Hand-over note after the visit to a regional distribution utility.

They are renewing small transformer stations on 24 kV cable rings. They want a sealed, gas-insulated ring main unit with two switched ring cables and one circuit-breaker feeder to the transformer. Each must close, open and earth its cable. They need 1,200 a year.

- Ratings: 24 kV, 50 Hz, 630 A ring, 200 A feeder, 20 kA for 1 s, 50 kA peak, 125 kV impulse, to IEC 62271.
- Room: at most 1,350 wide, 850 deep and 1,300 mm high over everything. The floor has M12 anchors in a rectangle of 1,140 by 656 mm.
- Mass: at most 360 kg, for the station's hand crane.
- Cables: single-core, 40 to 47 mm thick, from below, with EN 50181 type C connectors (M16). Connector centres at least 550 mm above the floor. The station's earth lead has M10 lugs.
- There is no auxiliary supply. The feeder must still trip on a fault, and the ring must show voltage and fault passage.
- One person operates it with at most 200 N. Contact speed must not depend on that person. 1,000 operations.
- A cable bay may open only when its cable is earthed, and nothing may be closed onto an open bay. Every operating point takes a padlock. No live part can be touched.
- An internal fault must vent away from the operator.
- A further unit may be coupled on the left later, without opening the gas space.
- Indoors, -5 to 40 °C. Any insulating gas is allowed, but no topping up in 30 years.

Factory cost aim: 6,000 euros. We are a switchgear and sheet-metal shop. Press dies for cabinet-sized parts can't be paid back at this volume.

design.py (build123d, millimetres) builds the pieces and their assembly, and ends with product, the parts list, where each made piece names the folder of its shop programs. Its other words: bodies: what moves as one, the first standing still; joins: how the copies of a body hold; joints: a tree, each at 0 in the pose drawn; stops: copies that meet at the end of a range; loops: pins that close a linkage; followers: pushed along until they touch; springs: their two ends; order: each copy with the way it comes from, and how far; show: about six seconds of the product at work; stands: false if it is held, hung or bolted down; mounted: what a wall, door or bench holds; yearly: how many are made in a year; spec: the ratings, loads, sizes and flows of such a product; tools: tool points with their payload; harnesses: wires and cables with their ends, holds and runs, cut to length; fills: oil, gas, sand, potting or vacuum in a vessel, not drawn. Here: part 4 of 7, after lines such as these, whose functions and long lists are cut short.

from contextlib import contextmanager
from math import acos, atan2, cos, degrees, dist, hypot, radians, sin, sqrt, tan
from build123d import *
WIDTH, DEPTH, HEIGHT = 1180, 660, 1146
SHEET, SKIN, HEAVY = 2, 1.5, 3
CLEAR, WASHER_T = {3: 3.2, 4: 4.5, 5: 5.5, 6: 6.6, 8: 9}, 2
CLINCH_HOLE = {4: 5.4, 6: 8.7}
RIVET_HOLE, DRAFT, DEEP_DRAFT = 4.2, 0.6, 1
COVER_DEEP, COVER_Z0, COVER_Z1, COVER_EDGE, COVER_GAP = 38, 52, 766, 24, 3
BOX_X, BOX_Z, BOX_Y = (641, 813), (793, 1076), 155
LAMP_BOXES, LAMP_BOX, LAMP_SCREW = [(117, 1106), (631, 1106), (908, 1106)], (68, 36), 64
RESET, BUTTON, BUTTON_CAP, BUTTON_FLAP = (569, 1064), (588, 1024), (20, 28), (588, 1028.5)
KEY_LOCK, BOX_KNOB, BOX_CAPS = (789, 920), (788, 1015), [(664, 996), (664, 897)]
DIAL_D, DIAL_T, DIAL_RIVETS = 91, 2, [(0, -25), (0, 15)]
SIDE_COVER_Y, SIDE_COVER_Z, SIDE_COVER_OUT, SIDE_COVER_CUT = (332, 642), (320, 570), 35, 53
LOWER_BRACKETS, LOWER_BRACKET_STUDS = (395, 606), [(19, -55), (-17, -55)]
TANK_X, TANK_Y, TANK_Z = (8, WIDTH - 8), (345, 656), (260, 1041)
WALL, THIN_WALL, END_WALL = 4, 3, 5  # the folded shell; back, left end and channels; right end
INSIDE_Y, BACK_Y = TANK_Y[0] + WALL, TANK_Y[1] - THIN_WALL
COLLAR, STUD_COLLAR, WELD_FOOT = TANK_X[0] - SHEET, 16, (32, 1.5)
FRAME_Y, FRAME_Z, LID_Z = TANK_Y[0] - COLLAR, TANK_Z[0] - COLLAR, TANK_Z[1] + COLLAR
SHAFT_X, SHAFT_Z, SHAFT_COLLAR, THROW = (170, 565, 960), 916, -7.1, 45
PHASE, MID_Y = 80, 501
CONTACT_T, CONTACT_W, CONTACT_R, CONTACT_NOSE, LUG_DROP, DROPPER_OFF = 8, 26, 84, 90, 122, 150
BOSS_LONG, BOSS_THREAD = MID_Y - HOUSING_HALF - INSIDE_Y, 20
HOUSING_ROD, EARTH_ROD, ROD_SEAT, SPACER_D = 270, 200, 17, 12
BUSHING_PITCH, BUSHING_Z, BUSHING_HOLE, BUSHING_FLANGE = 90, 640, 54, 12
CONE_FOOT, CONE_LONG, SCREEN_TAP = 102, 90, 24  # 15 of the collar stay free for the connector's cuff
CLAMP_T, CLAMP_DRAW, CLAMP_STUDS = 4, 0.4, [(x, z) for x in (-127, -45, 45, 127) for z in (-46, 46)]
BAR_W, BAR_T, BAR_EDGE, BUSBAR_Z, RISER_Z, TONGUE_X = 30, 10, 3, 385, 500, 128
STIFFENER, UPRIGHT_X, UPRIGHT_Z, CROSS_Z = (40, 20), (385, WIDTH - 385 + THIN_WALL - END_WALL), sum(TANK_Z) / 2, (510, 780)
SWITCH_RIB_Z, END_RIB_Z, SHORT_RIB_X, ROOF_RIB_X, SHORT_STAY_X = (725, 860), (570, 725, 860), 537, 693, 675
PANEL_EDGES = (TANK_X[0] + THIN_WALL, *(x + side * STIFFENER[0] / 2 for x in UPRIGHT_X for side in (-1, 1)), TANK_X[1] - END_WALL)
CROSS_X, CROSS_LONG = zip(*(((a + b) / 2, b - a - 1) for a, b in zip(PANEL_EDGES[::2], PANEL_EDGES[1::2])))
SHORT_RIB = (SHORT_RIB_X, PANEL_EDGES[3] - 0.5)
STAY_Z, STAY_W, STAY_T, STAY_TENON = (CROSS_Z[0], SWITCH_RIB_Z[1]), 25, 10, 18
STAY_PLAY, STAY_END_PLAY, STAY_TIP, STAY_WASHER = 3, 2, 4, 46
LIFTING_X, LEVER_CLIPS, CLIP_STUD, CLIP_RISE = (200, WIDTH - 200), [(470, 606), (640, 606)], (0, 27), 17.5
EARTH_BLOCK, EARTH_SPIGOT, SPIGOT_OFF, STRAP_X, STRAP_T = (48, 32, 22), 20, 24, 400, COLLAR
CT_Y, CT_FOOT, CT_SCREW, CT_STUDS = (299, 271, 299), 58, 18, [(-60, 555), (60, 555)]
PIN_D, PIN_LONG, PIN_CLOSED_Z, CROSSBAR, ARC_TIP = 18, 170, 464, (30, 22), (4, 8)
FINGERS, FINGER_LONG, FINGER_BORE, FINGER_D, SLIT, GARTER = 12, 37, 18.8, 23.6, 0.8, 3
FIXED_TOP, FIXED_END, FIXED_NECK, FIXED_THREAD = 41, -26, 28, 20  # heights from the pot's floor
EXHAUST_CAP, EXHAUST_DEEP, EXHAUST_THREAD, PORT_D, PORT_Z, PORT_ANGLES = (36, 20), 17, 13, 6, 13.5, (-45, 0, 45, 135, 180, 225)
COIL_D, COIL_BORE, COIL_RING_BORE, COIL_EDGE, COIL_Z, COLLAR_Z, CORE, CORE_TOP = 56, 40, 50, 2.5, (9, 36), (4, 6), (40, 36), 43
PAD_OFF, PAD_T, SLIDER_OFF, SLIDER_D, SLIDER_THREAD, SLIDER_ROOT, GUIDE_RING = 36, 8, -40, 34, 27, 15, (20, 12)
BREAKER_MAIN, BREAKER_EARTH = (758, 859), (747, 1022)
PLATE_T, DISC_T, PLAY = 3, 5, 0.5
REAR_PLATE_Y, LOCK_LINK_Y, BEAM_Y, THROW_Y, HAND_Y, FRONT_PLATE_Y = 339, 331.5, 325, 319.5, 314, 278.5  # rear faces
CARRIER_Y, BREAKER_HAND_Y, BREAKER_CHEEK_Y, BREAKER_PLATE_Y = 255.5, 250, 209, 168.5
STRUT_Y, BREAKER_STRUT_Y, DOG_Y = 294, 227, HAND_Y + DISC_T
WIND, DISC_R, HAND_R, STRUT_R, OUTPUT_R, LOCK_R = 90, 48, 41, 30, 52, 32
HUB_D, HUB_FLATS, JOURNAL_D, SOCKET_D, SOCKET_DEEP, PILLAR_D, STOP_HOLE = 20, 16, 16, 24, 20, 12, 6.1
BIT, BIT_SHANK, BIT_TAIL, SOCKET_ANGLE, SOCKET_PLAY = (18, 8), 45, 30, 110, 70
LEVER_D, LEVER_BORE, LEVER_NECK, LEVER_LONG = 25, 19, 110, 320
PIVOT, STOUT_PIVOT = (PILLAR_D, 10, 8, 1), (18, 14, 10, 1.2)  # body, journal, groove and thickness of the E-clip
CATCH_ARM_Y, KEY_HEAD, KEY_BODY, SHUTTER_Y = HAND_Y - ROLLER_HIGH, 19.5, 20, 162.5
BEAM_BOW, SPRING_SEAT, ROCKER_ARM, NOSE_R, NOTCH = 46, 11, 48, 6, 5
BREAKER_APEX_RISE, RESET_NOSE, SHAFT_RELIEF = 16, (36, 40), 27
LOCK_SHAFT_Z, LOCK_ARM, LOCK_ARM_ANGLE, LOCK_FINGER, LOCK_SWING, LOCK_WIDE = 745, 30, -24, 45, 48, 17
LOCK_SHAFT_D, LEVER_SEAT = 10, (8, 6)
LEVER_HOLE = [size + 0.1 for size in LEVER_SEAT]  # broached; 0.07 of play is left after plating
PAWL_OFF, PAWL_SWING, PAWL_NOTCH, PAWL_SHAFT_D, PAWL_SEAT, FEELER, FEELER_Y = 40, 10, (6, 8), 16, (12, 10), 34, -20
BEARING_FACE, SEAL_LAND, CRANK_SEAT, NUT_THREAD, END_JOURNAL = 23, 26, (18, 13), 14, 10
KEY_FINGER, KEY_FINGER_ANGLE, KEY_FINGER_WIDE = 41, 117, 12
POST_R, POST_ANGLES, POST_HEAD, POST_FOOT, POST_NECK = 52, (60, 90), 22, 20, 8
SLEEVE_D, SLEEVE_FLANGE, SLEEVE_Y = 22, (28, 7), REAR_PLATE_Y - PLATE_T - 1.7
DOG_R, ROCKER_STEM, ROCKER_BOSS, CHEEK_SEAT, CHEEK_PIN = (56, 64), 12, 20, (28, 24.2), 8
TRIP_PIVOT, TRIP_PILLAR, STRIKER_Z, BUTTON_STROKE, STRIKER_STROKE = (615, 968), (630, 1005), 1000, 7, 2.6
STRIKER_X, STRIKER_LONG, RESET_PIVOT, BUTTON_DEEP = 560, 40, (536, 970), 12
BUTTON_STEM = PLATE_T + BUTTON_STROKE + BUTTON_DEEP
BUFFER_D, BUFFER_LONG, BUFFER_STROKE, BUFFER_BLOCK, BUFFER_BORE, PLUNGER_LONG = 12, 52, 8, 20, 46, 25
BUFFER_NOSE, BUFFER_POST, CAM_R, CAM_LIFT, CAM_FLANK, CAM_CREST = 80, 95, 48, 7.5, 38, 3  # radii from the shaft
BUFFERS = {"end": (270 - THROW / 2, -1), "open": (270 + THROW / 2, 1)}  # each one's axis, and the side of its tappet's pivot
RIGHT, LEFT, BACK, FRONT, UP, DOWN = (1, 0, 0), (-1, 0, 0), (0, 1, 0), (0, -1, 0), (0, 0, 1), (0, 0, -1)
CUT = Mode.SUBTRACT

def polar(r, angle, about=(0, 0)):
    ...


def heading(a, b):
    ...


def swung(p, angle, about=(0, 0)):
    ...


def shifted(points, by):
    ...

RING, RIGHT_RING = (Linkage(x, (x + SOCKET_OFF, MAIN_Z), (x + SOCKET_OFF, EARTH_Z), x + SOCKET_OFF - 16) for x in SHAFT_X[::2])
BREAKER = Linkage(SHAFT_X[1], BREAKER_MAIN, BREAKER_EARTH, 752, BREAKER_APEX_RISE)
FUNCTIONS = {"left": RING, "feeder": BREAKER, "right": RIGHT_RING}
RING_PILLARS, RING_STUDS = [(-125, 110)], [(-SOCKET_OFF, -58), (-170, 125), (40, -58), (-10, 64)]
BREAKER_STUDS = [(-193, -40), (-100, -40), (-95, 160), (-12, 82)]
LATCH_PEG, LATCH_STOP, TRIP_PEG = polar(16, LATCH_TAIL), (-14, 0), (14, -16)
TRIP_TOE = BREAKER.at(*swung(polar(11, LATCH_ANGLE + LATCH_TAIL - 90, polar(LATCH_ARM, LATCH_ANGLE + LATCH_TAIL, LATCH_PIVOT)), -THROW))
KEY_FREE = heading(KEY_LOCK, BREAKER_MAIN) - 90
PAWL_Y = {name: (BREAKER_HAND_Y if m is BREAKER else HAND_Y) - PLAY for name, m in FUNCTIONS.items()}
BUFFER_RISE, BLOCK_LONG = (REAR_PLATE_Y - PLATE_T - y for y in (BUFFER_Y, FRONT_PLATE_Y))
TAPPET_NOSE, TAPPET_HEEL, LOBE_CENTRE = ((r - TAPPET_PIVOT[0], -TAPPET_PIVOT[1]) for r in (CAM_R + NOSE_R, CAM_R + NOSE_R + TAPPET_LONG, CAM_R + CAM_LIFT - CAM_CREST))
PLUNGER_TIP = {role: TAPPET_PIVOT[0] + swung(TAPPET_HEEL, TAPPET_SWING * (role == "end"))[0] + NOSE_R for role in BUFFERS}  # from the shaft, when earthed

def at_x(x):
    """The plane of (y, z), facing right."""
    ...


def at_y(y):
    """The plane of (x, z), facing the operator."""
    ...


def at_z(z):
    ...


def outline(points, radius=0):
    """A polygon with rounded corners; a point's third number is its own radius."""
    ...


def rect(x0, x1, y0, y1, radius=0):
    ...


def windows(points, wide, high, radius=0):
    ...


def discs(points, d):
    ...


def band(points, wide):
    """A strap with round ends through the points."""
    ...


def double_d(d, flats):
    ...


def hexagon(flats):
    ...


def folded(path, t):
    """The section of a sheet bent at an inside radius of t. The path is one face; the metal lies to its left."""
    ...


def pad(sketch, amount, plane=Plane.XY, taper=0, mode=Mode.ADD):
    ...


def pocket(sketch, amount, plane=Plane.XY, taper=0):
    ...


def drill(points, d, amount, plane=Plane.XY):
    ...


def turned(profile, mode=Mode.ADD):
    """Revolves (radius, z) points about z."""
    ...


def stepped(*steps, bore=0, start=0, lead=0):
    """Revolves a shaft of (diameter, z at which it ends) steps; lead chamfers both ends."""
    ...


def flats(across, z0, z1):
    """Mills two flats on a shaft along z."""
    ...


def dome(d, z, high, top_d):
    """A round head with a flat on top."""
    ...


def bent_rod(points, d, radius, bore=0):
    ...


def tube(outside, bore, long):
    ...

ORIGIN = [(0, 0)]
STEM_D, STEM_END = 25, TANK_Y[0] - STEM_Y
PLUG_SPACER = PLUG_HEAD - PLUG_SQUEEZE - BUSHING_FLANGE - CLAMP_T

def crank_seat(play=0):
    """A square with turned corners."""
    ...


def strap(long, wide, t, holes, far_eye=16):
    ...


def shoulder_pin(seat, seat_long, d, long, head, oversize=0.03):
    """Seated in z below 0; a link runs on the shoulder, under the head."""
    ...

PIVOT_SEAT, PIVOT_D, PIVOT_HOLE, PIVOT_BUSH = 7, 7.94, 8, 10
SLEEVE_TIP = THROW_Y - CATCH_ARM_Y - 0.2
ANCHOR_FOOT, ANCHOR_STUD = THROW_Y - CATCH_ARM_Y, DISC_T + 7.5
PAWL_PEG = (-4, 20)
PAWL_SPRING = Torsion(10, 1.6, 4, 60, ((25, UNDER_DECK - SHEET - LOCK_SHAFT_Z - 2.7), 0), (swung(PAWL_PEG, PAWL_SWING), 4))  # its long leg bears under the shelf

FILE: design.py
def make_breaker_drive_link():
    """Its lower edge is relieved for the shaft, over which it lies when the breaker is closed."""
    with BuildPart() as link:
        m = BREAKER
        lean = heading(m.closed_apex, m.shaft) - heading(m.closed_apex, swung(m.crank, 2 * THROW, m.shaft))
        add(strap(dist(m.apex, m.crank), 16, DISC_T, (PIVOT_SEAT, PIVOT_BUSH), 20))
        drill([polar(dist(m.closed_apex, m.shaft), lean)], SHAFT_RELIEF, DISC_T)
    return link.part


def shaft_crank(linkage, *noses):
    """Slides on the shaft's square by hand, and a nut draws it against the shoulder: nothing presses toward the tank.
    Over the last 17 degrees of every stroke one of its two lobes drives a buffer in, so the rotor is braked with under 100 N m before any disc meets its stop."""
    with BuildPart() as crank:
        pin = (linkage.crank[0] - linkage.shaft[0], linkage.crank[1] - SHAFT_Z)
        lobes, apex = (BUFFERS["end"][0] - 2 * THROW, BUFFERS["end"][0]), (CAM_R + CAM_LIFT - CAM_CREST + CAM_CREST / cos(radians(CAM_FLANK)), 0)
        fan = outline([(0, 0), *(polar(2 * CAM_R, angle) for angle in (lobes[0] - 22, *lobes, lobes[1] + THROW + 8))])
        pad(discs(ORIGIN, 36), DISC_T)
        pad(discs(ORIGIN, 2 * CAM_R) & fan, DISC_T)
        for angle in lobes:
            pad(outline([(*apex, CAM_CREST), polar(20, 90 + CAM_FLANK, apex), polar(20, -90 - CAM_FLANK, apex)]).rotate(Axis.Z, angle), DISC_T)
        pad(band([(0, 0), pin], 20), DISC_T)
        for nose in noses:
            pad(band([(0, 0), nose, pin], 20), DISC_T)
        pocket(crank_seat(0.12), DISC_T)
        drill([pin], PIVOT_SEAT, DISC_T)
    return crank.part


def make_buffer_tappet():
    """Rides on the crank's cam and takes its side thrust off the buffer's plunger."""
    with BuildPart() as tappet:
        pad(discs(ORIGIN, PIVOT[1] + 8), DISC_T)
        pad(band([(0, 0), TAPPET_HEEL], 9), DISC_T)
        pad(band([TAPPET_NOSE, TAPPET_HEEL], 2 * NOSE_R), DISC_T)
        drill(ORIGIN, PIVOT[1], DISC_T)
    return tappet.part


def make_crank_spacer():
    """Between bearing and crank, it keeps the shaft from moving inward."""
    return tube(23.5, HUB_D + 0.2, TANK_Y[0] - BEARING_FACE - HAND_Y - 0.1)


def make_ring_crank():
    return shaft_crank(RING)


def make_breaker_crank():
    """The nose beside its pin lifts the reset lever when the breaker stands open."""
    return shaft_crank(BREAKER, polar(*RESET_NOSE))


def make_link_pin():
    return shoulder_pin(PIVOT_SEAT, DISC_T, PIVOT_D, DISC_T + PLAY + 0.2, 12)


def make_lock_pin():
    with BuildPart() as pin:
        long = LOCK_LINK_Y - THROW_Y
        stepped((PIVOT_SEAT + 0.03, 0), (11, long - PLATE_T - 0.1), (PIVOT_D, long + 0.1), (6, long + 0.85), (PIVOT_D, long + 2.5), start=-DISC_T, lead=0.4)
    return pin.part


def rocker_head(linkage):
    """Longer than the gap between the hand discs by one notch, so only one of them can leave its open place."""
    x, reach = -ROCKER_ARM, linkage.span / 2 - HAND_R - NOSE_R
    with BuildSketch(mode=Mode.PRIVATE) as head:
        add(band([(x, -reach - NOTCH), swung((x, reach + NOTCH - 0.8), degrees(NOTCH / -x))], 2 * NOSE_R))
        add(rect(x, 0, -ROCKER_STEM / 2, ROCKER_STEM / 2))
        Circle(ROCKER_BOSS / 2)
        fillet([corner for corner in head.vertices() if abs(abs(corner.Y) - ROCKER_STEM / 2) < 0.01], 3)
    return head.sketch


def rocker_dog(linkage):
    """While one disc is thrown its tooth stands 4 deep in the other, so the beam can't run on: the shaft's stop at open."""
    main, earth = ((-ROCKER_ARM, side * linkage.span / 2) for side in (-1, 1))
    half, root = linkage.span / 2 - DISC_R - NOTCH - 2.5, sum(DOG_R) / 2
    reach = sqrt(root**2 - half**2)
    with BuildSketch(mode=Mode.PRIVATE) as dog:
        add((discs(ORIGIN, 2 * DOG_R[1]) - discs(ORIGIN, 2 * DOG_R[0])) & outline([(0, 0), earth, (-2 * DOG_R[1], 0), main]))
        add(outline([(0, 7), (-reach, half), (-root, 0), (-reach, -half), (0, -7)]))
        Circle(ROCKER_BOSS / 2)
        fillet([corner for corner in dog.vertices() if 1 < abs(corner.Y) < half], 3)
        add(discs([swung(main, degrees(NOTCH / ROCKER_ARM)), earth], 2 * (DISC_R + 0.8)), mode=CUT)
    return dog.sketch


def rocker(linkage, hand_y, journal):
    """One casting: the head works between the hand discs, the dog between the discs that they throw."""
    with BuildPart() as lever:
        long = DOG_Y - hand_y + DISC_T
        pad(rocker_dog(linkage), DISC_T)
        pad(discs(ORIGIN, ROCKER_BOSS), long)
        pad(rocker_head(linkage), -DISC_T, at_z(long))
        drill(ORIGIN, journal, long)
    return lever.part


def make_ring_rocker():
    return rocker(RING, HAND_Y, PIVOT[1])


def make_breaker_rocker():
    return rocker(BREAKER, BREAKER_HAND_Y, STOUT_PIVOT[1])


def make_ring_lock_link():
    return strap(dist(*RING.lock_link), 12, PLATE_T, (PIVOT_HOLE + 0.1, PIVOT_HOLE + 0.2))


def make_breaker_lock_link():
    return strap(dist(*BREAKER.lock_link), 12, PLATE_T, (PIVOT_HOLE + 0.1, PIVOT_HOLE + 0.2))


LOCK_ARM_Y, LOCK_FINGER_Y = LOCK_LINK_Y - PLATE_T - PLAY, -0.3


def make_lock_shaft():
    """Takes the earth disc's position to the cable cover."""
    with BuildPart() as shaft:
        finger = LOCK_ARM_Y - LOCK_FINGER_Y
        stepped((LEVER_SEAT[0], DISC_T), (LOCK_SHAFT_D, LOCK_ARM_Y - SKIN - 0.5), (LEVER_SEAT[0], finger + DISC_T), lead=0.4)
        flats(LEVER_SEAT[1], 0, DISC_T)
        flats(LEVER_SEAT[1], finger, finger + DISC_T)
        drill(ORIGIN, 4, 10)
        drill(ORIGIN, 4, -10, at_z(finger + DISC_T))
    return shaft.part


def lock_lever(long, angle, pin=0):
    with BuildPart() as arm:
        tip = polar(long, angle)
        pad(band([(0, 0), tip], LOCK_WIDE), DISC_T)
        pocket(double_d(*LEVER_HOLE), DISC_T)
        if pin:
            drill([tip], pin, DISC_T)
    return arm.part


def make_lock_arm():
    return lock_lever(LOCK_ARM, LOCK_ARM_ANGLE, 8)


def make_lock_finger():
    """Unless the function is earthed it points straight down, 1 above the cover's keeper."""
    return lock_lever(LOCK_FINGER, 270 - LOCK_SWING)


PAWL_SHAFT_Y = FRAME_Y + 2
PAWL_NUT, PAWL_SHOULDER = PAWL_SHAFT_Y - PAWL_Y["left"], PAWL_SHAFT_Y - PAWL_Y["feeder"] + DISC_T


def pawl_shaft_blank():
    """Its z counts forward from its rear end."""
    with BuildPart() as shaft:
        tab, lip, feeler = (PAWL_SHAFT_Y - y for y in (FRAME_Y - SHEET - 0.2, SKIN + 0.5, FEELER_Y))
        stepped((END_JOURNAL - 0.1, tab), (PAWL_SEAT[0], PAWL_SHOULDER), (PAWL_SHAFT_D, lip), (PAWL_SEAT[0], feeler), (LEVER_SEAT[0], feeler + DISC_T), lead=0.4)
        drill(ORIGIN, 4, -10, at_z(feeler + DISC_T))
    return shaft.part


def make_pawl_shaft():
    """Tells the main socket whether the cable cover is on."""
    with BuildPart() as shaft:
        feeler = PAWL_SHAFT_Y - FEELER_Y
        add(pawl_shaft_blank())
        flats(PAWL_SEAT[1], 0, PAWL_SHOULDER)
        flats(LEVER_SEAT[1], feeler, feeler + DISC_T)
    return shaft.part


def make_pawl_spacer():
    return tube(PAWL_SHAFT_D, PAWL_SEAT[0] + 1, PAWL_SHOULDER - PAWL_NUT - DISC_T)


def cover_pawl(linkage):
    """With the cover off, its spring hooks it into the main hand disc. The lever's pull runs straight to its shaft."""
    with BuildPart() as pawl:
        long, tooth, half = linkage.pawl, PAWL_OFF - HAND_R + PAWL_NOTCH[0], PAWL_NOTCH[1] / 2 - 1.2
        pad(outline([(-9, 0), (9, 0), (-3, 60, 30), (-3, long - half, 1), (tooth, long - half, 1), (tooth, long + half, 1), (-17, long + half, 8), (-17, 58, 40)]), DISC_T)
        pad(discs(ORIGIN, 24), DISC_T)
        pocket(double_d(*(size + 0.1 for size in PAWL_SEAT)).rotate(Axis.Z, -linkage.tilt - PAWL_SWING), DISC_T)
        drill([swung(PAWL_PEG, -linkage.tilt)], 4, DISC_T)
    return pawl.part


def make_ring_pawl():
    return cover_pawl(RING)


def make_breaker_pawl():
    return cover_pawl(BREAKER)


def make_pawl_spring():
    return PAWL_SPRING.part()


def make_cover_feeler():
    """In the last 6 of its way down, the cover's strip presses it and swings the pawl out."""
    rise = COVER_Z1 - 2 * SHEET - LOCK_WIDE / 2 - LOCK_SHAFT_Z
    return lock_lever(hypot(FEELER, rise), heading((FEELER, 0), (0, rise)))


def make_trip_lever():
    with BuildPart() as lever:
        x = BUTTON[0] + 2.5 + 6
        pad(band(shifted([(x, BUTTON[1] + 8), (x, STRIKER_Z - 8), TRIP_PIVOT], (-TRIP_PIVOT[0], -TRIP_PIVOT[1])), 12), DISC_T)
        toe = (TRIP_TOE[0] - TRIP_PIVOT[0], TRIP_TOE[1] - TRIP_PIVOT[1])
        pad(band([(0, 0), TRIP_PEG, (toe[0] - 2, toe[1] + 28), toe], 10), DISC_T)
        pad(discs(ORIGIN, 20), DISC_T)
        drill(ORIGIN, 10, DISC_T)
        drill([TRIP_PEG], 4, DISC_T)
    return lever.part


def make_push_rod():
    """Its cone swings the trip lever. Its z counts forward from the trip plate's back."""
    with BuildPart() as rod:
        cone, tip = FRONT_PLATE_Y - HAND_Y + DISC_T, FRONT_PLATE_Y - TANK_Y[0] + BUTTON_STROKE + 0.5
        turned([(0, tip), (2.5, tip), (2.5, cone), (7, cone + BUTTON_STROKE), (7, 0), (3, 0), (3, BUTTON_STEM), (0, BUTTON_STEM)])
    return rod.part


def make_trip_button():
    with BuildPart() as cap:
        pad(windows(ORIGIN, *BUTTON_CAP, 3), BUTTON_DEEP + 2, taper=DEEP_DRAFT)
        fillet(cap.edges().group_by(Axis.Z)[-1], 1.5)
        pocket(windows(ORIGIN, BUTTON_CAP[0] - 4, BUTTON_CAP[1] - 4, 1.5), BUTTON_DEEP, taper=DEEP_DRAFT)
        fillet(cap.faces().filter_by(Axis.Z).sort_by(Axis.Z)[1].edges(), 0.8)
        pad(discs(ORIGIN, 8.4), -9, at_z(BUTTON_DEEP), DRAFT)
        drill(ORIGIN, 5.95, -9, at_z(BUTTON_DEEP))
        pocket(discs(ORIGIN, 6.06), 8, at_z(3), DRAFT)
    return cap.part


def make_button_spring():
    """Wire 1, 5 active coils, 26 free: 8 N at rest."""
    return tube(13, 11, BUTTON_STROKE + BUTTON_DEEP)


def make_buffer_block():
    """Screwed between both plates."""
    with BuildPart() as block:
        pad(windows(ORIGIN, BUFFER_BLOCK, BUFFER_BLOCK), BLOCK_LONG)
        drill([(0, BUFFER_RISE)], BUFFER_D, BUFFER_BLOCK, at_x(-BUFFER_BLOCK / 2))
        drill(ORIGIN, 6, 12)
        drill(ORIGIN, 6, -12, at_z(BLOCK_LONG))
    return block.part


def make_buffer_case():
    with BuildPart() as case:
        stepped((BUFFER_D, BUFFER_LONG), lead=0.6)
        drill(ORIGIN, 4.1, BUFFER_BORE)
        pocket(windows(ORIGIN, BUFFER_D + 2, 1.6), -2, at_z(BUFFER_LONG))
    return case.part


def make_buffer_plunger():
    with BuildPart() as plunger:
        stepped((4, PLUNGER_LONG), lead=0.4)
    return plunger.part


def buffer_spring(role):
    """The shock absorber's own return spring, 4 to 7 N"""
    return tube(3.8, 2.9, BUFFER_NOSE + BUFFER_BORE - PLUNGER_TIP[role] - PLUNGER_LONG)


def make_striker_case():
    with BuildPart() as case:
        deep = REAR_PLATE_Y - PLATE_T - HAND_Y + DISC_T / 2
        pad(windows(ORIGIN, STRIKER_LONG, 22, 2), deep + 11, at_z(-deep))
        drill(ORIGIN, 6.1, STRIKER_LONG, at_x(-STRIKER_LONG / 2))
        drill([(-12, 0), (12, 0)], 4, 8, at_z(-deep))
    return case.part


RESET_TIP = 2 * (STRIKER_X - STRIKER_LONG / 2 - RESET_PIVOT[0])


def make_striker_pin():
    """Its z counts from the middle of its case. The reset lever pulls at the head on its tail."""
    with BuildPart() as pin:
        head, nose = -STRIKER_LONG / 2 - RESET_TIP - STRIKER_STROKE, BUTTON[0] + 2.3 - STRIKER_X
        turned([(0, head - 3), (9.5, head - 3), (9.5, head), (3, head), (3, nose, 2), (0, nose)])
    return pin.part


def make_reset_lever():
    """As the breaker opens, the nose of its crank lifts the long arm, and the short one draws the striker back onto its magnet. Closed or earthed, it lies against the striker's case."""
    with BuildPart() as lever:
        high, nose = STRIKER_Z - 7.5 - RESET_PIVOT[1], polar(RESET_NOSE[0], RESET_NOSE[1] + THROW, BREAKER.shaft)
        reach = dist(RESET_PIVOT, nose)
        lifted = heading(RESET_PIVOT, nose) + 90 - degrees(acos(15 / reach))
        pad(band([(0, 0), (0, high)], RESET_TIP), DISC_T)
        pad(band([(0, 0), polar(reach, lifted - degrees(STRIKER_STROKE / high))], 10), DISC_T)
        pad(discs(ORIGIN, 20), DISC_T)
        drill(ORIGIN, 10, DISC_T)
    return lever.part

KEY_TAIL = -KEY_BODY - 1 - 2 * SHEET


def make_key_lock():
    with BuildPart() as lock:
        turned([(7, -KEY_BODY), (11, -KEY_BODY), (11, 0), (16, 0), (16, KEY_HEAD, 3), (7, KEY_HEAD)])
    return lock.part


def make_key_barrel():
    with BuildPart() as barrel:
        stepped((8, KEY_TAIL + 2 * SHEET), (13.9, KEY_HEAD), start=KEY_TAIL)
        flats(6, KEY_TAIL, KEY_TAIL + 2 * SHEET)
        drill(ORIGIN, 4, 10, at_z(KEY_TAIL))
        pocket(windows(ORIGIN, 9, 2), -20, at_z(KEY_HEAD))
    return barrel.part


def make_key_cam():
    """Its cranked blade swings in front of the breaker's main socket and keeps the lever out."""
    with BuildPart() as cam:
        rise, reach = BOX_Y - KEY_TAIL - SHEET - SHUTTER_Y, dist(KEY_LOCK, BREAKER_MAIN) + 12
        pad(folded([(-9, 0), (20, 0), (20, rise), (reach, rise)], SHEET), 18, at_y(9))
        ends = cam.edges().filter_by(Axis.Z).group_by(Axis.X)
        fillet(ends[0] + ends[-1], 6)
        pocket(double_d(*LEVER_HOLE), SHEET)
    return cam.part


def make_key_finger():
    """Reaches back to the key disc: the key turns home, and comes out, only while the breaker is open."""
    with BuildPart() as finger:
        reach = BREAKER_CHEEK_Y + 1 - BOX_Y + KEY_TAIL
        pad(folded([(0, 0), (KEY_FINGER - SHEET, 0), (KEY_FINGER - SHEET, -reach)], SHEET), KEY_FINGER_WIDE, at_y(KEY_FINGER_WIDE / 2))
        pad(discs(ORIGIN, 18), SHEET)
        pocket(double_d(*LEVER_HOLE).rotate(Axis.Z, KEY_FREE - KEY_FINGER_ANGLE), SHEET)
    return finger.part


LEVER_TUBE = [(0, 0, 0), (0, LEVER_NECK, 0), (LEVER_LONG, LEVER_NECK, 0)], LEVER_D, 55, LEVER_BORE  # corners, diameter, bend, bore


def make_lever_tube():
    """The sockets take 35 N m, the breaker's 37 N m: 125 N on a grip 300 from the bit."""
    with BuildPart() as lever:
        bent_rod(*LEVER_TUBE)
        drill([(0, BIT_TAIL / 2)], 8, LEVER_D, at_z(-LEVER_D / 2))
    return lever.part


def make_lever_bit():
    with BuildPart() as bit:
        wide, thick = BIT
        stepped((LEVER_BORE - 0.2, BIT_SHANK), start=-BIT_TAIL)
        pad(band([((thick - wide) / 2, 0), ((wide - thick) / 2, 0)], thick), SOCKET_DEEP, at_z(BIT_SHANK))
        drill([(0, -BIT_TAIL / 2)], 8.1, LEVER_BORE, at_y(LEVER_BORE / 2))
    return bit.part


def make_lever_plug():
    with BuildPart() as plug:
        r, rim = LEVER_BORE / 2 + 0.04, LEVER_D / 2
        turned([(0, -10), (r - 0.5, -10), (r, -8), (r, 0), (rim, 0), (rim, 2), (rim - 2, 4), (0, 4)])
    return plug.part


def make_lever_clip():
    with BuildPart() as clip:
        half, top, foot = LEVER_D / 2 + 3, CLIP_RISE + 4.5, CLIP_STUD[1] + 10
        pad(outline([(-half, 0), (foot, 0), (foot, 3), (half, 3), (half, top), (-half, top)]), 16, at_x(-8))
        drill([(0, CLIP_RISE)], LEVER_D, 16, at_x(-8))
        drill([CLIP_STUD], CLEAR[8], 3)
    return clip.part


# ================================================================ standard parts
def shank(d, long):
    turned([(0, 0), (d / 2, 0), (d / 2, 0.1 * d - long), (0.4 * d, -long), (0, -long)])


def button_screw(d, long, head, high, collar=0):
    with BuildPart() as screw:
        rim = 1.2 if collar else 0.2 * high
        stepped((collar or head, rim))
        dome(head, rim, high, 0.8 * d)
        shank(d, long)
        pocket(hexagon(0.6 * d), -0.6 * high, at_z(high))
    return screw.part


def cap_screw(d, long, head):
    with BuildPart() as screw:
        stepped((head, d))
        shank(d, long)
        pocket(hexagon(d - 1), -0.55 * d, at_z(d))
    return screw.part


def hex_bolt(d, long, across, high):
    with BuildPart() as bolt:
        pad(hexagon(across), high)
        shank(d, long)
    return bolt.part


def hex_nut(d, across, high):
    with BuildPart() as nut:
        pad(hexagon(across), high)
        drill(ORIGIN, d, high)
    return nut.part


def washer_nut(d, across, high, washer):
    with BuildPart() as nut:
        stepped((washer, 0.2 * d))
        pad(hexagon(across), high)
        drill(ORIGIN, d, high)
    return nut.part


def clinch_stud(d, long):
    with BuildPart() as stud:
        turned([(0, 0), (d / 2, 0), (d / 2, long - 0.12 * d), (0.38 * d, long), (0, long)])
    return stud.part


def clinch_nut(d, body, high):
    with BuildPart() as nut:
        stepped((CLINCH_HOLE[d], 0), (body, high), bore=d, start=-0.9)
    return nut.part


def rivet(d, grip):
    with BuildPart() as piece:
        dome(1.75 * d, 0, 0.6 * d, 0.3 * d)
        stepped((d, 0), start=-grip / 2)
        mirror(about=at_z(-grip / 2))
    return piece.part


def weld_stud(d, long, collar, footed):
    with BuildPart() as stud:
        stepped(*[WELD_FOOT] * footed, (STUD_COLLAR if footed else 14, collar), (d, collar + long))
    return stud.part


def e_clip(groove, outside, t):
    with BuildPart() as clip:
        stepped((outside, t), bore=groove)
        pocket(rect(0, outside, -0.42 * groove, 0.42 * groove), t)
    return clip.part


def o_ring(bore, cord):
    with BuildPart() as ring:
        Torus((bore + cord) / 2, cord / 2)
    return ring.part


def split(ring):
    """A ring with a gap: a guide ring's cut, or where a garter's ends hook into each other."""
    with BuildPart() as piece:
        add(ring)
        pocket(rect(0, COIL_D, -SLIT / 2, SLIT / 2), 2 * COIL_D, at_z(-COIL_D))
    return piece.part


def threaded_rod(d, long):
    with BuildPart() as rod:
        stepped((d, 0), start=-long)
    return rod.part


# ================================================================ pieces
PIECES = {}
WHITE, SLATE, BLACK, SILVER = "#e8e8ea paint", "#39424a paint", "black plastic", "#d6d6d2 steel"


def made(material, finish, *names, **more):
    for name in names:
        PIECES[name] = {"folder": name.lower().replace(" ", "_"), "material": material, "finish": finish, **more}


def bought(name, sold_as, finish=None, **more):
    PIECES[name] = {"bought": sold_as, **({"finish": finish} if finish else {}), **more}


def thread(male, d, start, end, pitch=None):
    start, end = ((0, 0, p) if isinstance(p, (int, float)) else p for p in (start, end))
    return {"male": male, "d": d, "pitch": pitch or {4: 0.7, 5: 0.8, 6: 1, 8: 1.25, 10: 1.5, 12: 1.75, 16: 2}[d], "from": start, "to": end}


made("steel DC01", WHITE, "Left panel", "Right panel", "Left post", "Right post", "Left deck", "Feeder deck", "Right deck", "Hood", "Rear panel", "Hand hole cover", "Side cover",
     "Ring cover", "Feeder cover", "Ring cover strip", "Feeder cover strip", "Grip")
made("mild steel S235", WHITE, "Keeper")
made("steel DC01", SLATE, "Left fascia", "Feeder fascia", "Right fascia", "Breaker box")
made("galvanised steel DX51D", "zinc steel", "Floor rail", "Floor plate", "Bulkhead", "Partition", "Mechanism shelf", "Left middle post", "Right middle post",
     "Left fascia post", "Right fascia post", "Cable bracket", "Transformer shelf", "Lower bracket", "Upper bracket",
     "Ring rear plate", "Ring front plate", "Breaker rear plate", "Breaker front plate", "Trip plate", "Ring lock link", "Breaker lock link")
made("stainless steel 304", WHITE, "Tank shell", "Tank end", "Extension end", "Tank back")  # painted outside, so that they radiate the conductors' heat
made("stainless steel 304", "stainless steel", "Upright stiffener", "Cross stiffener", "Middle stiffener", "Short stiffener",
     "Frame stiffener", "Tank stay", "Stay washer", "Comb lug", "Upper lug", "Pin shield", "Lifting lug", "Feedthrough", "Gauge boss", "Gauge pipe", "Burst ring", "Dryer holder", "Bushing clamp", "Extension clamp", "Plug plate", "Hasp", "Button hasp", "Button plate", "Key cam", "Key finger")
made("stainless steel 420", "stainless steel", "Drive shaft", threads=[thread(True, 12, *(TANK_Y[0] - HAND_Y + DISC_T + z for z in (NUT_THREAD, 2.7)))])
made("stainless steel 304", "stainless steel", "Weld boss", threads=[thread(False, 8, BOSS_LONG, BOSS_LONG - BOSS_THREAD)])
made("cast epoxy", "#7d3524 plastic", "Cable bushing", "Extension bushing", "Rotor", "Pole block", "Pole lid")
made("ceramic Al2O3", "white ceramic", "Arc collar")
made("copper ETP", "copper", "Extension stem", "Busbar", "Dropper", "Riser", "Front link", "Middle link", "Rear link", "Breaker pad", "Slider pad", "Coil ring")
made("copper ETP", SILVER, "Earth bar", "Earth strap", "Earth collector")  # tinned
made("copper ETP", "copper", "Earth block", threads=[thread(False, 8, WALL + STRAP_T, WALL + STRAP_T - 16),
                                                     thread(False, 8, *((-SPIGOT_OFF, EARTH_BLOCK[1] / 2 - y, -EARTH_BLOCK[2] / 2) for y in (0, BOSS_THREAD)))])
made("copper ETP", "copper", "Bushing stem", threads=[thread(False, 16, CONE_FOOT + CONE_LONG, CONE_FOOT + CONE_LONG - 30), thread(False, 8, STEM_END, STEM_END + 18)])
made("copper ETP", SILVER, "Blade", "Bus contact", "Cable contact", "Earth contact", "Feeder contact", "Earth spacer")  # silver-plated
made("copper CuCr1Zr", SILVER, "Fixed contact", threads=[thread(True, FIXED_THREAD, FIXED_END, -13, 1.5)])
made("copper CuCr1Zr", SILVER, "Sliding contact", threads=[thread(True, SLIDER_THREAD, SLIDER_ROOT, 5, 1.5)])
made("copper CuCr1Zr", "copper", "Arcing contact")
made("copper CuCr1Zr", SILVER, "Moving pin", threads=[thread(True, 16, PIN_LONG + CROSSBAR[1] + 10, PIN_LONG + CROSSBAR[1] - 3, 1.5)])
made("tungsten-copper contact", "#9a8574 steel", "Arc tip", "Arc runner")
made("copper winding", "copper", "Arc coil")
made("brass C260", "brass", "Bushing screen")
made("brass C360", "brass", "Screen terminal", "Blade spacer", "Blade prop")
made("brass C360", "brass", "Exhaust cap", threads=[thread(False, FIXED_THREAD, 0, EXHAUST_THREAD, 1.5)])
made("bronze CuSn12", "bronze", "Hub bush", "Short hub bush")
made("bronze CuSn12", "bronze", "Trip sleeve", threads=[thread(True, SLEEVE_D, SLEEVE_TIP, 3, 1.5)])
made("PC V0", "#cfd3c4 plastic", "Switch housing", "Upper baffle", "Lower baffle")
made("G10 laminate", "#6f9a62 plastic", "Busbar comb", "Barrier comb", "Dropper comb", "Upper comb", "Comb keeper", "Phase barrier", "Pin barrier", "Crossbar", "Pole crank", "Pole rod")
made("pultruded GRP", "#6f9a62 plastic", "Chamber spacer")
made("rubber EPDM", "black rubber", "Burst gasket")
made("foam", "grey rubber", "Duct seal")
made("silicone HTV", "grey rubber", "Extension plug")
made("alloy steel 42CrMo4", "blackened steel", "Hand disc", "Throw disc", "Carrier disc", "Trip disc", "Latch", "Ring rocker", "Breaker rocker", "Ring hub", "Breaker hub",
     "Catch arm", "Spring arbor", "Ring beam", "Breaker beam", "Ring drive link", "Breaker drive link", "Ring crank", "Breaker crank", "Lever bit",
     "Key disc", "Ring pawl", "Breaker pawl", "Feeder earth disc", "Breaker main hub", "Pin cheek", "Buffer tappet")
made("alloy steel 42CrMo4", "blackened steel", "Strut pin", "Breaker strut pin", "Drive pin", "Carrier post", "Latch pin", "Link pin", "Lock pin", "Rod pin")
made("alloy steel 42CrMo4", "blackened steel", "Anchor post", threads=[thread(True, 10, -ANCHOR_STUD, -3), thread(False, 6, ANCHOR_FOOT + POST_NECK, ANCHOR_FOOT + POST_NECK - 12)])
made("structural steel S355", "zinc steel", "Lock arm", "Lock finger", "Cover feeler", "Trip lever", "Reset lever", "Lever tube")
made("mild steel S235", "zinc steel", "Housing spacer", "Pawl spacer")
made("mild steel S235", "steel", "Arc core")
made("steel C45", "steel", "Rotor socket")
made("mild steel S235", "zinc steel", "Buffer block", threads=[thread(False, 6, 0, 12), thread(False, 6, BLOCK_LONG, BLOCK_LONG - 12),
                                                               thread(False, BUFFER_D, *((side * BUFFER_BLOCK / 2, 0, BUFFER_RISE) for side in (1, -1)), 1)])
made("alloy steel 42CrMo4", "zinc steel", "Pillar", "Long pillar", "Pivot pillar", "Rocker pillar", "Long pivot pillar")
made("free-cutting steel 11SMnPb30", "zinc steel", "Strut sleeve", "Strut rod", "Breaker strut sleeve",
     "Breaker strut rod", "Cheek spacer", "Earth hub spacer", "Eye spacer", "Lock shaft", "Push rod")
made("free-cutting steel 11SMnPb30", "zinc steel", "Pawl shaft", threads=[thread(True, 12, PAWL_NUT - 23, PAWL_NUT + 1)])
made("acetal (POM)", "white plastic", "Crank spacer")
made("spring steel", "blackened steel", "Blade spring", "Breaker strut spring", "Button spring", "Latch spring", "Trip spring", "Pawl spring")
made("spring steel", "blackened steel", "Strut spring", "Opening spring")
made("PC-ABS V0", "#b4bbc3 plastic", "Dial")
made("PC-ABS V0", "#f6e21c plastic", "Ring earth dial", "Feeder earth dial")
made("PC-ABS V0", "#2c3136 plastic", "Flap", "Pointer")
made("PC-ABS V0", "#ee2a36 plastic", "Trip button")
made("ABS", "white plastic", "Circuit label")
made("aluminium 5052-H32", "#dededf paint", "Rating plate")

bought("Notice plate", "self-adhesive sign 82 x 70", "white plastic", material="PVC", grams=4)
bought("Key label", "self-adhesive sign 32 x 16", "#e2e6ea plastic", material="PVC", grams=0.4)
bought("Drilling sign", "self-adhesive prohibition sign, round 60", "white plastic", material="PVC", grams=2)
bought("Warning sign", "self-adhesive warning triangle 110", "#f0cf10 plastic", material="PVC", grams=4)
RELAY_UNIT, FAULT_UNIT = "self-powered overcurrent and earth-fault relay, 12 V 0.1 J trip output", "self-powered fault passage indicator 96 x 48"
bought("Relay", RELAY_UNIT, "#59616a plastic", material="PC-ABS V0", grams=900)
bought("Relay screen", RELAY_UNIT, "#7f7c52 plastic", material="glass", grams=7)
bought("Fault indicator", FAULT_UNIT, "#33373b plastic", material="PC-ABS V0", grams=170)
bought("Fault screen", FAULT_UNIT, "#a3a793 plastic", material="glass", grams=2)
bought("Voltage indicator", "capacitive voltage presence indicator IEC 62271-206, three lamps, with surge limiters", "#151517 plastic", material="PC V0", grams=130,
       threads=[thread(False, 4, (x, 0, -SKIN), (x, 0, -SKIN - 8)) for x in (-LAMP_SCREW, LAMP_SCREW)])
bought("Reset button", "push button switch 19 mm, 24 V 1 A", "stainless steel", material="stainless steel 304", grams=25)
bought("Reset key", "push button switch 19 mm, 24 V 1 A", BLACK, material="PA6", grams=1)
bought("Gauge", "gas density gauge 0 to 1 bar, compression fitting 10", "#6b6660 steel", material="stainless steel 304", grams=260)
bought("Gauge face", "gas density gauge 0 to 1 bar, compression fitting 10", "#d9d5d1 plastic", material="PC", grams=2)
bought("Key lock", "key interlock 22 mm, quarter turn", "chrome", material="brass CW617N", grams=140, threads=[thread(True, 22, 0, -KEY_BODY, 1)])
bought("Key barrel", "key interlock 22 mm, quarter turn", "chrome", material="brass CW617N", grams=48, threads=[thread(False, 4, KEY_TAIL, KEY_TAIL + 10)])
bought("Key lock nut", "panel nut M22x1", "brass", material="brass C360", grams=8, threads=[thread(False, 22, 0, 4, 1)])
bought("Flap bolt case", "slide latch with detent 39 x 28", "#1b1c1e plastic", material="PA6", grams=18, threads=[thread(False, 4, (-34, 0, -DIAL_T), (-34, 0, 6))])
bought("Flap bolt", "slide latch with detent 39 x 28", "#8c8f92 plastic", material="PA6", grams=4)
STRIKER_UNIT = "low-energy trip actuator 12 V 0.02 J, held by a magnet, 80 N from its spring, with a sprung reset head"  # the latch asks 60 N of it
bought("Striker case", STRIKER_UNIT, BLACK, material="mild steel S235", grams=140,
       threads=[thread(False, 4, (x, 0, -24.5), (x, 0, -16.5)) for x in (-12, 12)])
bought("Striker pin", STRIKER_UNIT, "steel", material="mild steel S235", grams=20)
BUFFER_UNIT = "hydraulic shock absorber M12x1, stroke 8, 20 J, spring return"
bought("Buffer case", BUFFER_UNIT, "blackened steel", material="steel C45", grams=35, threads=[thread(True, BUFFER_D, 0, BUFFER_LONG, 1)])
bought("Buffer plunger", BUFFER_UNIT, "chrome", material="hardened shaft steel", grams=3)
bought("End buffer spring", BUFFER_UNIT, "steel", material="spring steel")
bought("Open buffer spring", BUFFER_UNIT, "steel", material="spring steel")
bought("Buffer nut", "panel nut M12x1", "zinc steel", material="mild steel S235", grams=3, threads=[thread(False, BUFFER_D, 0, 4, 1)])
bought("Sleeve nut", "lock nut M22x1.5, 30 across, 7 high", "zinc steel", material="mild steel S235", grams=22, threads=[thread(False, SLEEVE_D, 0, 7, 1.5)])
bought("Wide washer", "extra large washer ISO 7094 M6", "zinc steel", material="mild steel S235", grams=5.4)
bought("Current transformer", "ring current transformer 200/1 A, window 72, with open-circuit protector", "#2a2a2a plastic", material="cast epoxy", grams=750,
       threads=[thread(False, 6, (x, -CT_FOOT, 0), (x, 11 - CT_FOOT, 0)) for x in (-CT_SCREW, CT_SCREW)])
bought("Fault sensor", "clip-on split-core current sensor 630 A, window 70", BLACK, material="PA6", grams=160)
bought("Cable cleat", "cable cleat 36 to 52 mm", BLACK, material="PA6-GF30", grams=190)
bought("Cable grommet", "cone grommet 60 mm, lip 38, stretches to 47", "black rubber", material="rubber EPDM", grams=14)
bought("Earth grommet", "cone grommet 32 mm", "black rubber", material="rubber EPDM", grams=6)
bought("Wire grommet", "grommet 20 mm", "black rubber", material="rubber EPDM", grams=2)
bought("Tie mount", "self-adhesive cable tie mount 28 x 28", "white plastic", material="PA6", grams=2)
bought("Side grommet", "oval blind grommet 40 x 22", "#232323 rubber", material="rubber EPDM", grams=8)
for part, size in {"Small cap": "14, head 19", "Motor cap": "22, head 27", "Lock cap": "28, head 35", "Tall cap": "14, head 32 x 14"}.items():
    bought(part, f"snap-in blanking plug for a hole of {size}", "#2b2c32 plastic" if part[0] in "LT" else "#4b525a plastic", material="PA6")
bought("Thick washer", "thick washer DIN 7349 M8", "zinc steel", material="mild steel S235")
bought("Lever clip", "tube clip 25 mm", BLACK, material="PA6", grams=5)
bought("Lever plug", "ribbed end plug for tube 25 x 3", BLACK, material="LDPE", grams=2)
bought("Fill valve", "self-closing gas filling valve DN8 with cap, weld end", "stainless steel", material="stainless steel 304", grams=100)
bought("Bursting disc", "scored bursting disc DN160, 2 bar", "stainless steel", material="stainless steel 316", grams=100)
bought("Side seal", "self-adhesive silicone sponge strip 8 x 8", "grey rubber", material="foam", grams=7)
bought("Dryer bag", "molecular sieve bag 200 g", "#e6dfcf fabric", material="fabric", grams=200)
bought("Shaft seal", "rotary shaft seal 20x30x7", "black rubber", material="rubber EPDM", grams=5)
bought("Bearing outer", "BEARING 6804")
bought("Bearing inner", "BEARING 6804")
bought("Link bush", "wrapped bronze plain bush ISO 3547 8x10x5", "bronze", material="phosphor bronze", grams=1.2)
bought("Flap pin", "grooved pin ISO 8740 2x45", "stainless steel", material="stainless steel 303", grams=1)
bought("Grip nut", "CLINCH M6", "blackened steel")
bought("Bushing seal", "ORING 62x4", material="rubber EPDM")
bought("Garter spring", "garter spring, coil 3, 23 N of pull on a seat of 21.6", "stainless steel", material="stainless steel 304", grams=1.5)
bought("Arcing garter", "garter spring, coil 3, 10 N of pull on a seat of 33", "stainless steel", material="stainless steel 304", grams=2)
bought("Guide ring", "split PTFE guide ring 18 x 20 x 12", "white plastic", material="PTFE", grams=1.5, flexible=True)
bought("Slider nut", "lock nut M27x1.5, 32 across, 6 high", "brass", material="brass C360", grams=16, threads=[thread(False, SLIDER_THREAD, 0, 6, 1.5)])
bought("Lid bolt", "glass-epoxy hexagon bolt M8x45, resin-sealed", "#6f9a62 plastic", material="G10 laminate", grams=6, threads=[thread(True, 8, -20, -45)])
bought("Comb bolt", "glass-epoxy hexagon bolt M8x25, resin-sealed", "#6f9a62 plastic", material="G10 laminate", grams=4, threads=[thread(True, 8, -12, -25)])
bought("Panel screw", "serrated flanged button head screw M6x10", "blackened steel", material="bolt steel 23MnB4", grams=4, threads=[thread(True, 6, 0, -10)])
bought("Polyamide screw", "polyamide hexagon screw M6x16", "white plastic", material="PA6", grams=1, threads=[thread(True, 6, 0, -16)])
bought("Polyamide nut", "polyamide hexagon nut M6", "white plastic", material="PA6", grams=0.4, threads=[thread(False, 6, 0, 5.2)])
bought("Chamber rod", f"glass-epoxy threaded rod M8x{HOUSING_ROD}, resin-sealed", "#6f9a62 plastic", material="pultruded GRP", grams=22, threads=[thread(True, 8, 0, -HOUSING_ROD)])
bought("Chamber nut", "glass-epoxy hexagon nut M8, resin-sealed", "#6f9a62 plastic", material="G10 laminate", grams=1.5, threads=[thread(False, 8, 0, 8)])
bought("Pin shim", "supporting ring DIN 988 S16x22", "steel", material="spring steel", grams=1.7)
bought("Weld nut", "round weld nut M5, 12 x 6", "stainless steel", material="stainless steel 304", grams=4, threads=[thread(False, 5, 0, COLLAR)])
WELD_STUDS = {"Weld stud": (8, 28, BUSHING_FLANGE - CLAMP_DRAW, False), "Clamp stud": (8, 14, BUSHING_FLANGE - CLAMP_DRAW, True),
              "Short collar stud": (8, 12, COLLAR, True), "Long collar stud": (8, 25, COLLAR, True), "Strap stud": (8, 20, 3, False)}
for stud, (size, length, collar, footed) in WELD_STUDS.items():
    bought(stud, f"weld stud M{size}x{length} with collar {collar} high" + " and round foot" * footed, "stainless steel", material="stainless steel 304", threads=[thread(True, size, collar, collar + length)])
for part, standard in {
    "Screw M4x8": "ISO7380 M4x8", "Screw M6x12": "ISO7380 M6x12", "Blade bolt": "ISO4762 M5x35", "Cleat bolt": "ISO4762 M6x75",
    "Bolt M6x12": "ISO4017 M6x12", "Bolt M6x16": "ISO4017 M6x16", "Bolt M8x12": "ISO4017 M8x12", "Bolt M8x20": "ISO4017 M8x20", "Bolt M8x30": "ISO4017 M8x30",
    "Nut M6": "ISO4032 M6", "Nut M8": "ISO4032 M8", "Blade nut": "ISO7040 M5", "Pin nut": "ISO4035 M16x1.5", "Post nut": "ISO4035 M10",
    "Clinch nut M4": "CLINCH M4", "Clinch nut M6": "CLINCH M6", "Fascia stay": "STANDOFF M6x12", "Housing rod": f"ROD M8x{HOUSING_ROD}", "Earth rod": f"ROD M8x{EARTH_ROD}",
    "Rivet 4x4": "RIVET 4x4", "Rivet 4x5": "RIVET 4x5", "Partition rivet": "RIVET 4x3.5", "Rivet 3x3": "RIVET 3x3", "Rivet 3x5": "RIVET 3x5",
    "Clip 6": "DIN6799 6", "Clip 8": "DIN6799 8", "Clip 10": "DIN6799 10",
}.items():
    bought(part, standard, "zinc steel" if part.startswith("Screw") else None)
bought("Black screw M5x8", "button head screw M5x8 with captive toothed lock washer, black", "blackened steel", material="bolt steel 23MnB4", grams=2.5, threads=[thread(True, 5, 0, -7)])
bought("Screw M5x8", "button head screw M5x8 with captive toothed lock washer", "zinc steel", material="bolt steel 23MnB4", grams=2.5, threads=[thread(True, 5, 0, -7)])
bought("Flange nut", "serrated flange nut ISO 4161 M12", "zinc steel", material="mild steel S235", grams=20, threads=[thread(False, 12, 0, 12)])
bought("Spacer nut", f"hexagon spacer nut M8, {PLUG_SPACER} long", "stainless steel", material="stainless steel 304", grams=10, threads=[thread(False, 8, 0, PLUG_SPACER)])
bought("Long peg", "slotted spring pin ISO 8752 4x18", "blackened steel", material="spring steel", grams=1)
bought("Peg", "slotted spring pin ISO 8752 4x12", "blackened steel", material="spring steel", grams=0.7)
bought("Arm pin", "half-length grooved pin ISO 8745 8x20", "steel", material="free-cutting steel 11SMnPb30", grams=8)
bought("Lever pin", "slotted spring pin ISO 8752 8x24", "blackened steel", material="spring steel", grams=6)
bought("Catch roller", "stud-type needle cam follower CF5, 13 x 9", "steel", material="bearing steel 100Cr6", grams=10, threads=[thread(True, 5, 13, DISC_T)])  # its ring turns
bought("Earth stud", "STUD M4x10")
bought("Earth nut", "hexagon nut M4 with captive toothed lock washer", "zinc steel", material="mild steel S235", grams=1, threads=[thread(False, 4, 0, 4)])
bought("Conical washer", "conical spring washer DIN 6796 M8, drawn flat", "steel", material="spring steel", grams=3)


# ================================================================ layout, in the order of assembly
# In the tank and the mechanisms, screws and nuts without a spring washer or a locking ring are set with thread-locking compound, but none that touch polycarbonate.
PLACES, BODIES, JOINS, ORDER, BENCH = {}, {"frame": []}, [], [], []
JOINTS, STOPS, LOOPS, FOLLOWERS, SPRINGS = [], [], [], [], []
KNOWN = {}  # copies that later steps refer to


def facing(point, way, x_dir=None):
    """A place whose z points the given way."""
    return Plane(origin=point, z_dir=way, x_dir=x_dir or (BACK if abs(way[0]) > 0.9 else RIGHT)).location


def xyz(p, y):
    return (p[0], y, p[1])


def front(p, y, angle=0):
    return facing(xyz(p, y), FRONT) * Rot(0, 0, angle)


def rear(p, y):
    return facing(xyz(p, y), BACK)


def along(point, way, by):
    return tuple(a + by * b for a, b in zip(point, way))


def against(way):
    return tuple(-a for a in way)


def copy_of(piece, place, body="frame", to=None, by="press"):
    PLACES.setdefault(piece, []).append(place)
    name = f"{piece}-{len(PLACES[piece])}"
    BODIES.setdefault(body, []).append(name)
    if to:
        JOINS.append([name, to, by])
    return name


def step(names, way=None, travel=40, **more):
    (BENCH[-1] if BENCH else ORDER).append({"put": names, **({"from": way, "travel": travel} if way else {}), **more})


def put(piece, places=Location(), way=None, travel=40, body="frame", to=None, by="press", **more):
    """One step of the assembly: a copy at a place, or copies at a list of places."""
    many = isinstance(places, list)
    names = [copy_of(piece, place, body, to, by) for place in (places if many else [places])]
    step(names, way, travel, **more)
    return names if many else names[0]


@contextmanager
def bench(name, way=None, travel=40, **more):
    """What is put inside is built aside, and then comes in as one."""
    BENCH.append([])
    yield
    steps = BENCH.pop()
    (BENCH[-1] if BENCH else ORDER).append({"group": name, "steps": steps})
    if way or more:
        step(["@" + name], way, travel, **more)


def fit(piece, points, way, travel=30, then=(), **more):
    """Fasteners that stand on the points and come from the given way. then: the moves that lead further out."""
    places = [facing(p, way) for p in points]
    if then:
        return put(piece, places, path=[along((0, 0, 0), way, travel), *then], **more)
    return put(piece, places, way, travel, **more)


def on_x(points, x):
    return [(x, *p) for p in points]


def on_y(points, y):
    return [xyz(p, y) for p in points]


def on_z(points, z):
    return [(*p, z) for p in points]


def bolt_up(points, grip, aside=None, nut=True):
    """Current joints: a bolt from behind on a conical washer. The points lie on the rear face; aside leads past the phases behind."""
    then = [aside, (0, 300, 0)] if aside else ()
    fit("Conical washer", points, BACK, 10, then)
    fit("Bolt M8x30", [along(p, BACK, WASHER_T) for p in points], BACK, 31, then)
    if nut:
        fit("Nut M8", [along(p, FRONT, grip) for p in points], FRONT, 14, then)


def tighten(piece, points, way):
    """Nuts or bolts on conical washers."""
    fit("Conical washer", points, way)
    fit(piece, [along(p, way, WASHER_T) for p in points], way)


def hinge(name, on, at, axis, span=None, moves=None, **more):
    JOINTS.append({"name": name, "type": "hinge", "on": on, "moves": moves or name, "at": at, "axis": axis, **({"range": span} if span else {}), **more})


def slide(name, on, at, axis, span, **more):
    JOINTS.append({"name": name, "type": "slide", "on": on, "moves": name, "at": at, "axis": axis, "range": span, **more})


def joint_named(name):
    return next(joint for joint in JOINTS if joint["name"] == name)


def stop(joint, ends, *pair):
    STOPS.extend({"joint": joint, "at": end, "between": pair} for end in ends)


def loop(first, second, at, **more):
    LOOPS.append({"between": [first, second], "at": at, "axis": BACK, **more})


SIDES = ((0, LEFT), (WIDTH, RIGHT))
LOWER_STUDS = [shifted(LOWER_BRACKET_STUDS, (y, SIDE_COVER_Z[0])) for y in LOWER_BRACKETS]
MECHANISM_STUDS = {name: shifted(BREAKER_STUDS if m is BREAKER else RING_STUDS, m.main) for name, m in FUNCTIONS.items()}
BUSBAR_Y = MID_Y + (BAR_T - CONTACT_T) / 2
STAYS = [*((x, z, 0) for x in UPRIGHT_X for z in STAY_Z), (SHORT_STAY_X, STAY_Z[1], 0), *((x, CROSS_Z[0], 90) for x in CROSS_X)]


def stiffen(wall, y, way, upper_rows):
    """Two uprights, a row of cross members between and beside them, and more rows at the height of the switches. Gives the channels that take the stays."""
    welded = {"way": way, "travel": 320, "to": wall, "by": "weld"}
    uprights = put("Upright stiffener", [facing((x, y, UPRIGHT_Z), way, RIGHT if way == FRONT else LEFT) for x in UPRIGHT_X], **welded)
    left, right, *_ = put("Cross stiffener", [facing((x, y, z), way, UP) for z in (CROSS_Z[0], *upper_rows) for x in CROSS_X[::2]], **welded)
    middle = put("Middle stiffener", facing((CROSS_X[1], y, CROSS_Z[0]), way, UP), **welded)
    _, short = put("Short stiffener", [facing((sum(SHORT_RIB) / 2, y, z), way, UP if way == BACK else DOWN) for z in SWITCH_RIB_Z], **welded)
    return [*(upright for upright in uprights for _ in STAY_Z), short, left, middle, right]


def frame_tank(shell, left_end):
    channels, y = stiffen(shell, INSIDE_Y, BACK, SWITCH_RIB_Z), (INSIDE_Y + BACK_Y - STAY_END_PLAY) / 2
    floor = [facing((x, y, TANK_Z[0] + WALL), UP) for x in UPRIGHT_X]
    roof = [facing((x, y, TANK_Z[1] - WALL), DOWN, LEFT) for x in (*UPRIGHT_X, ROOF_RIB_X)]
    put("Frame stiffener", floor + roof, BACK, 320, to=shell, by="weld")
    put("Frame stiffener", [facing((PANEL_EDGES[0], y, z), RIGHT, UP) for z in END_RIB_Z], BACK, 320, to=left_end, by="weld")
    KNOWN["stays"] = [copy_of("Tank stay", Pos(x, 0, z) * Rot(0, angle, 0), to=channel, by="weld") for (x, z, angle), channel in zip(STAYS, channels)]
    step(KNOWN["stays"], BACK, 320)
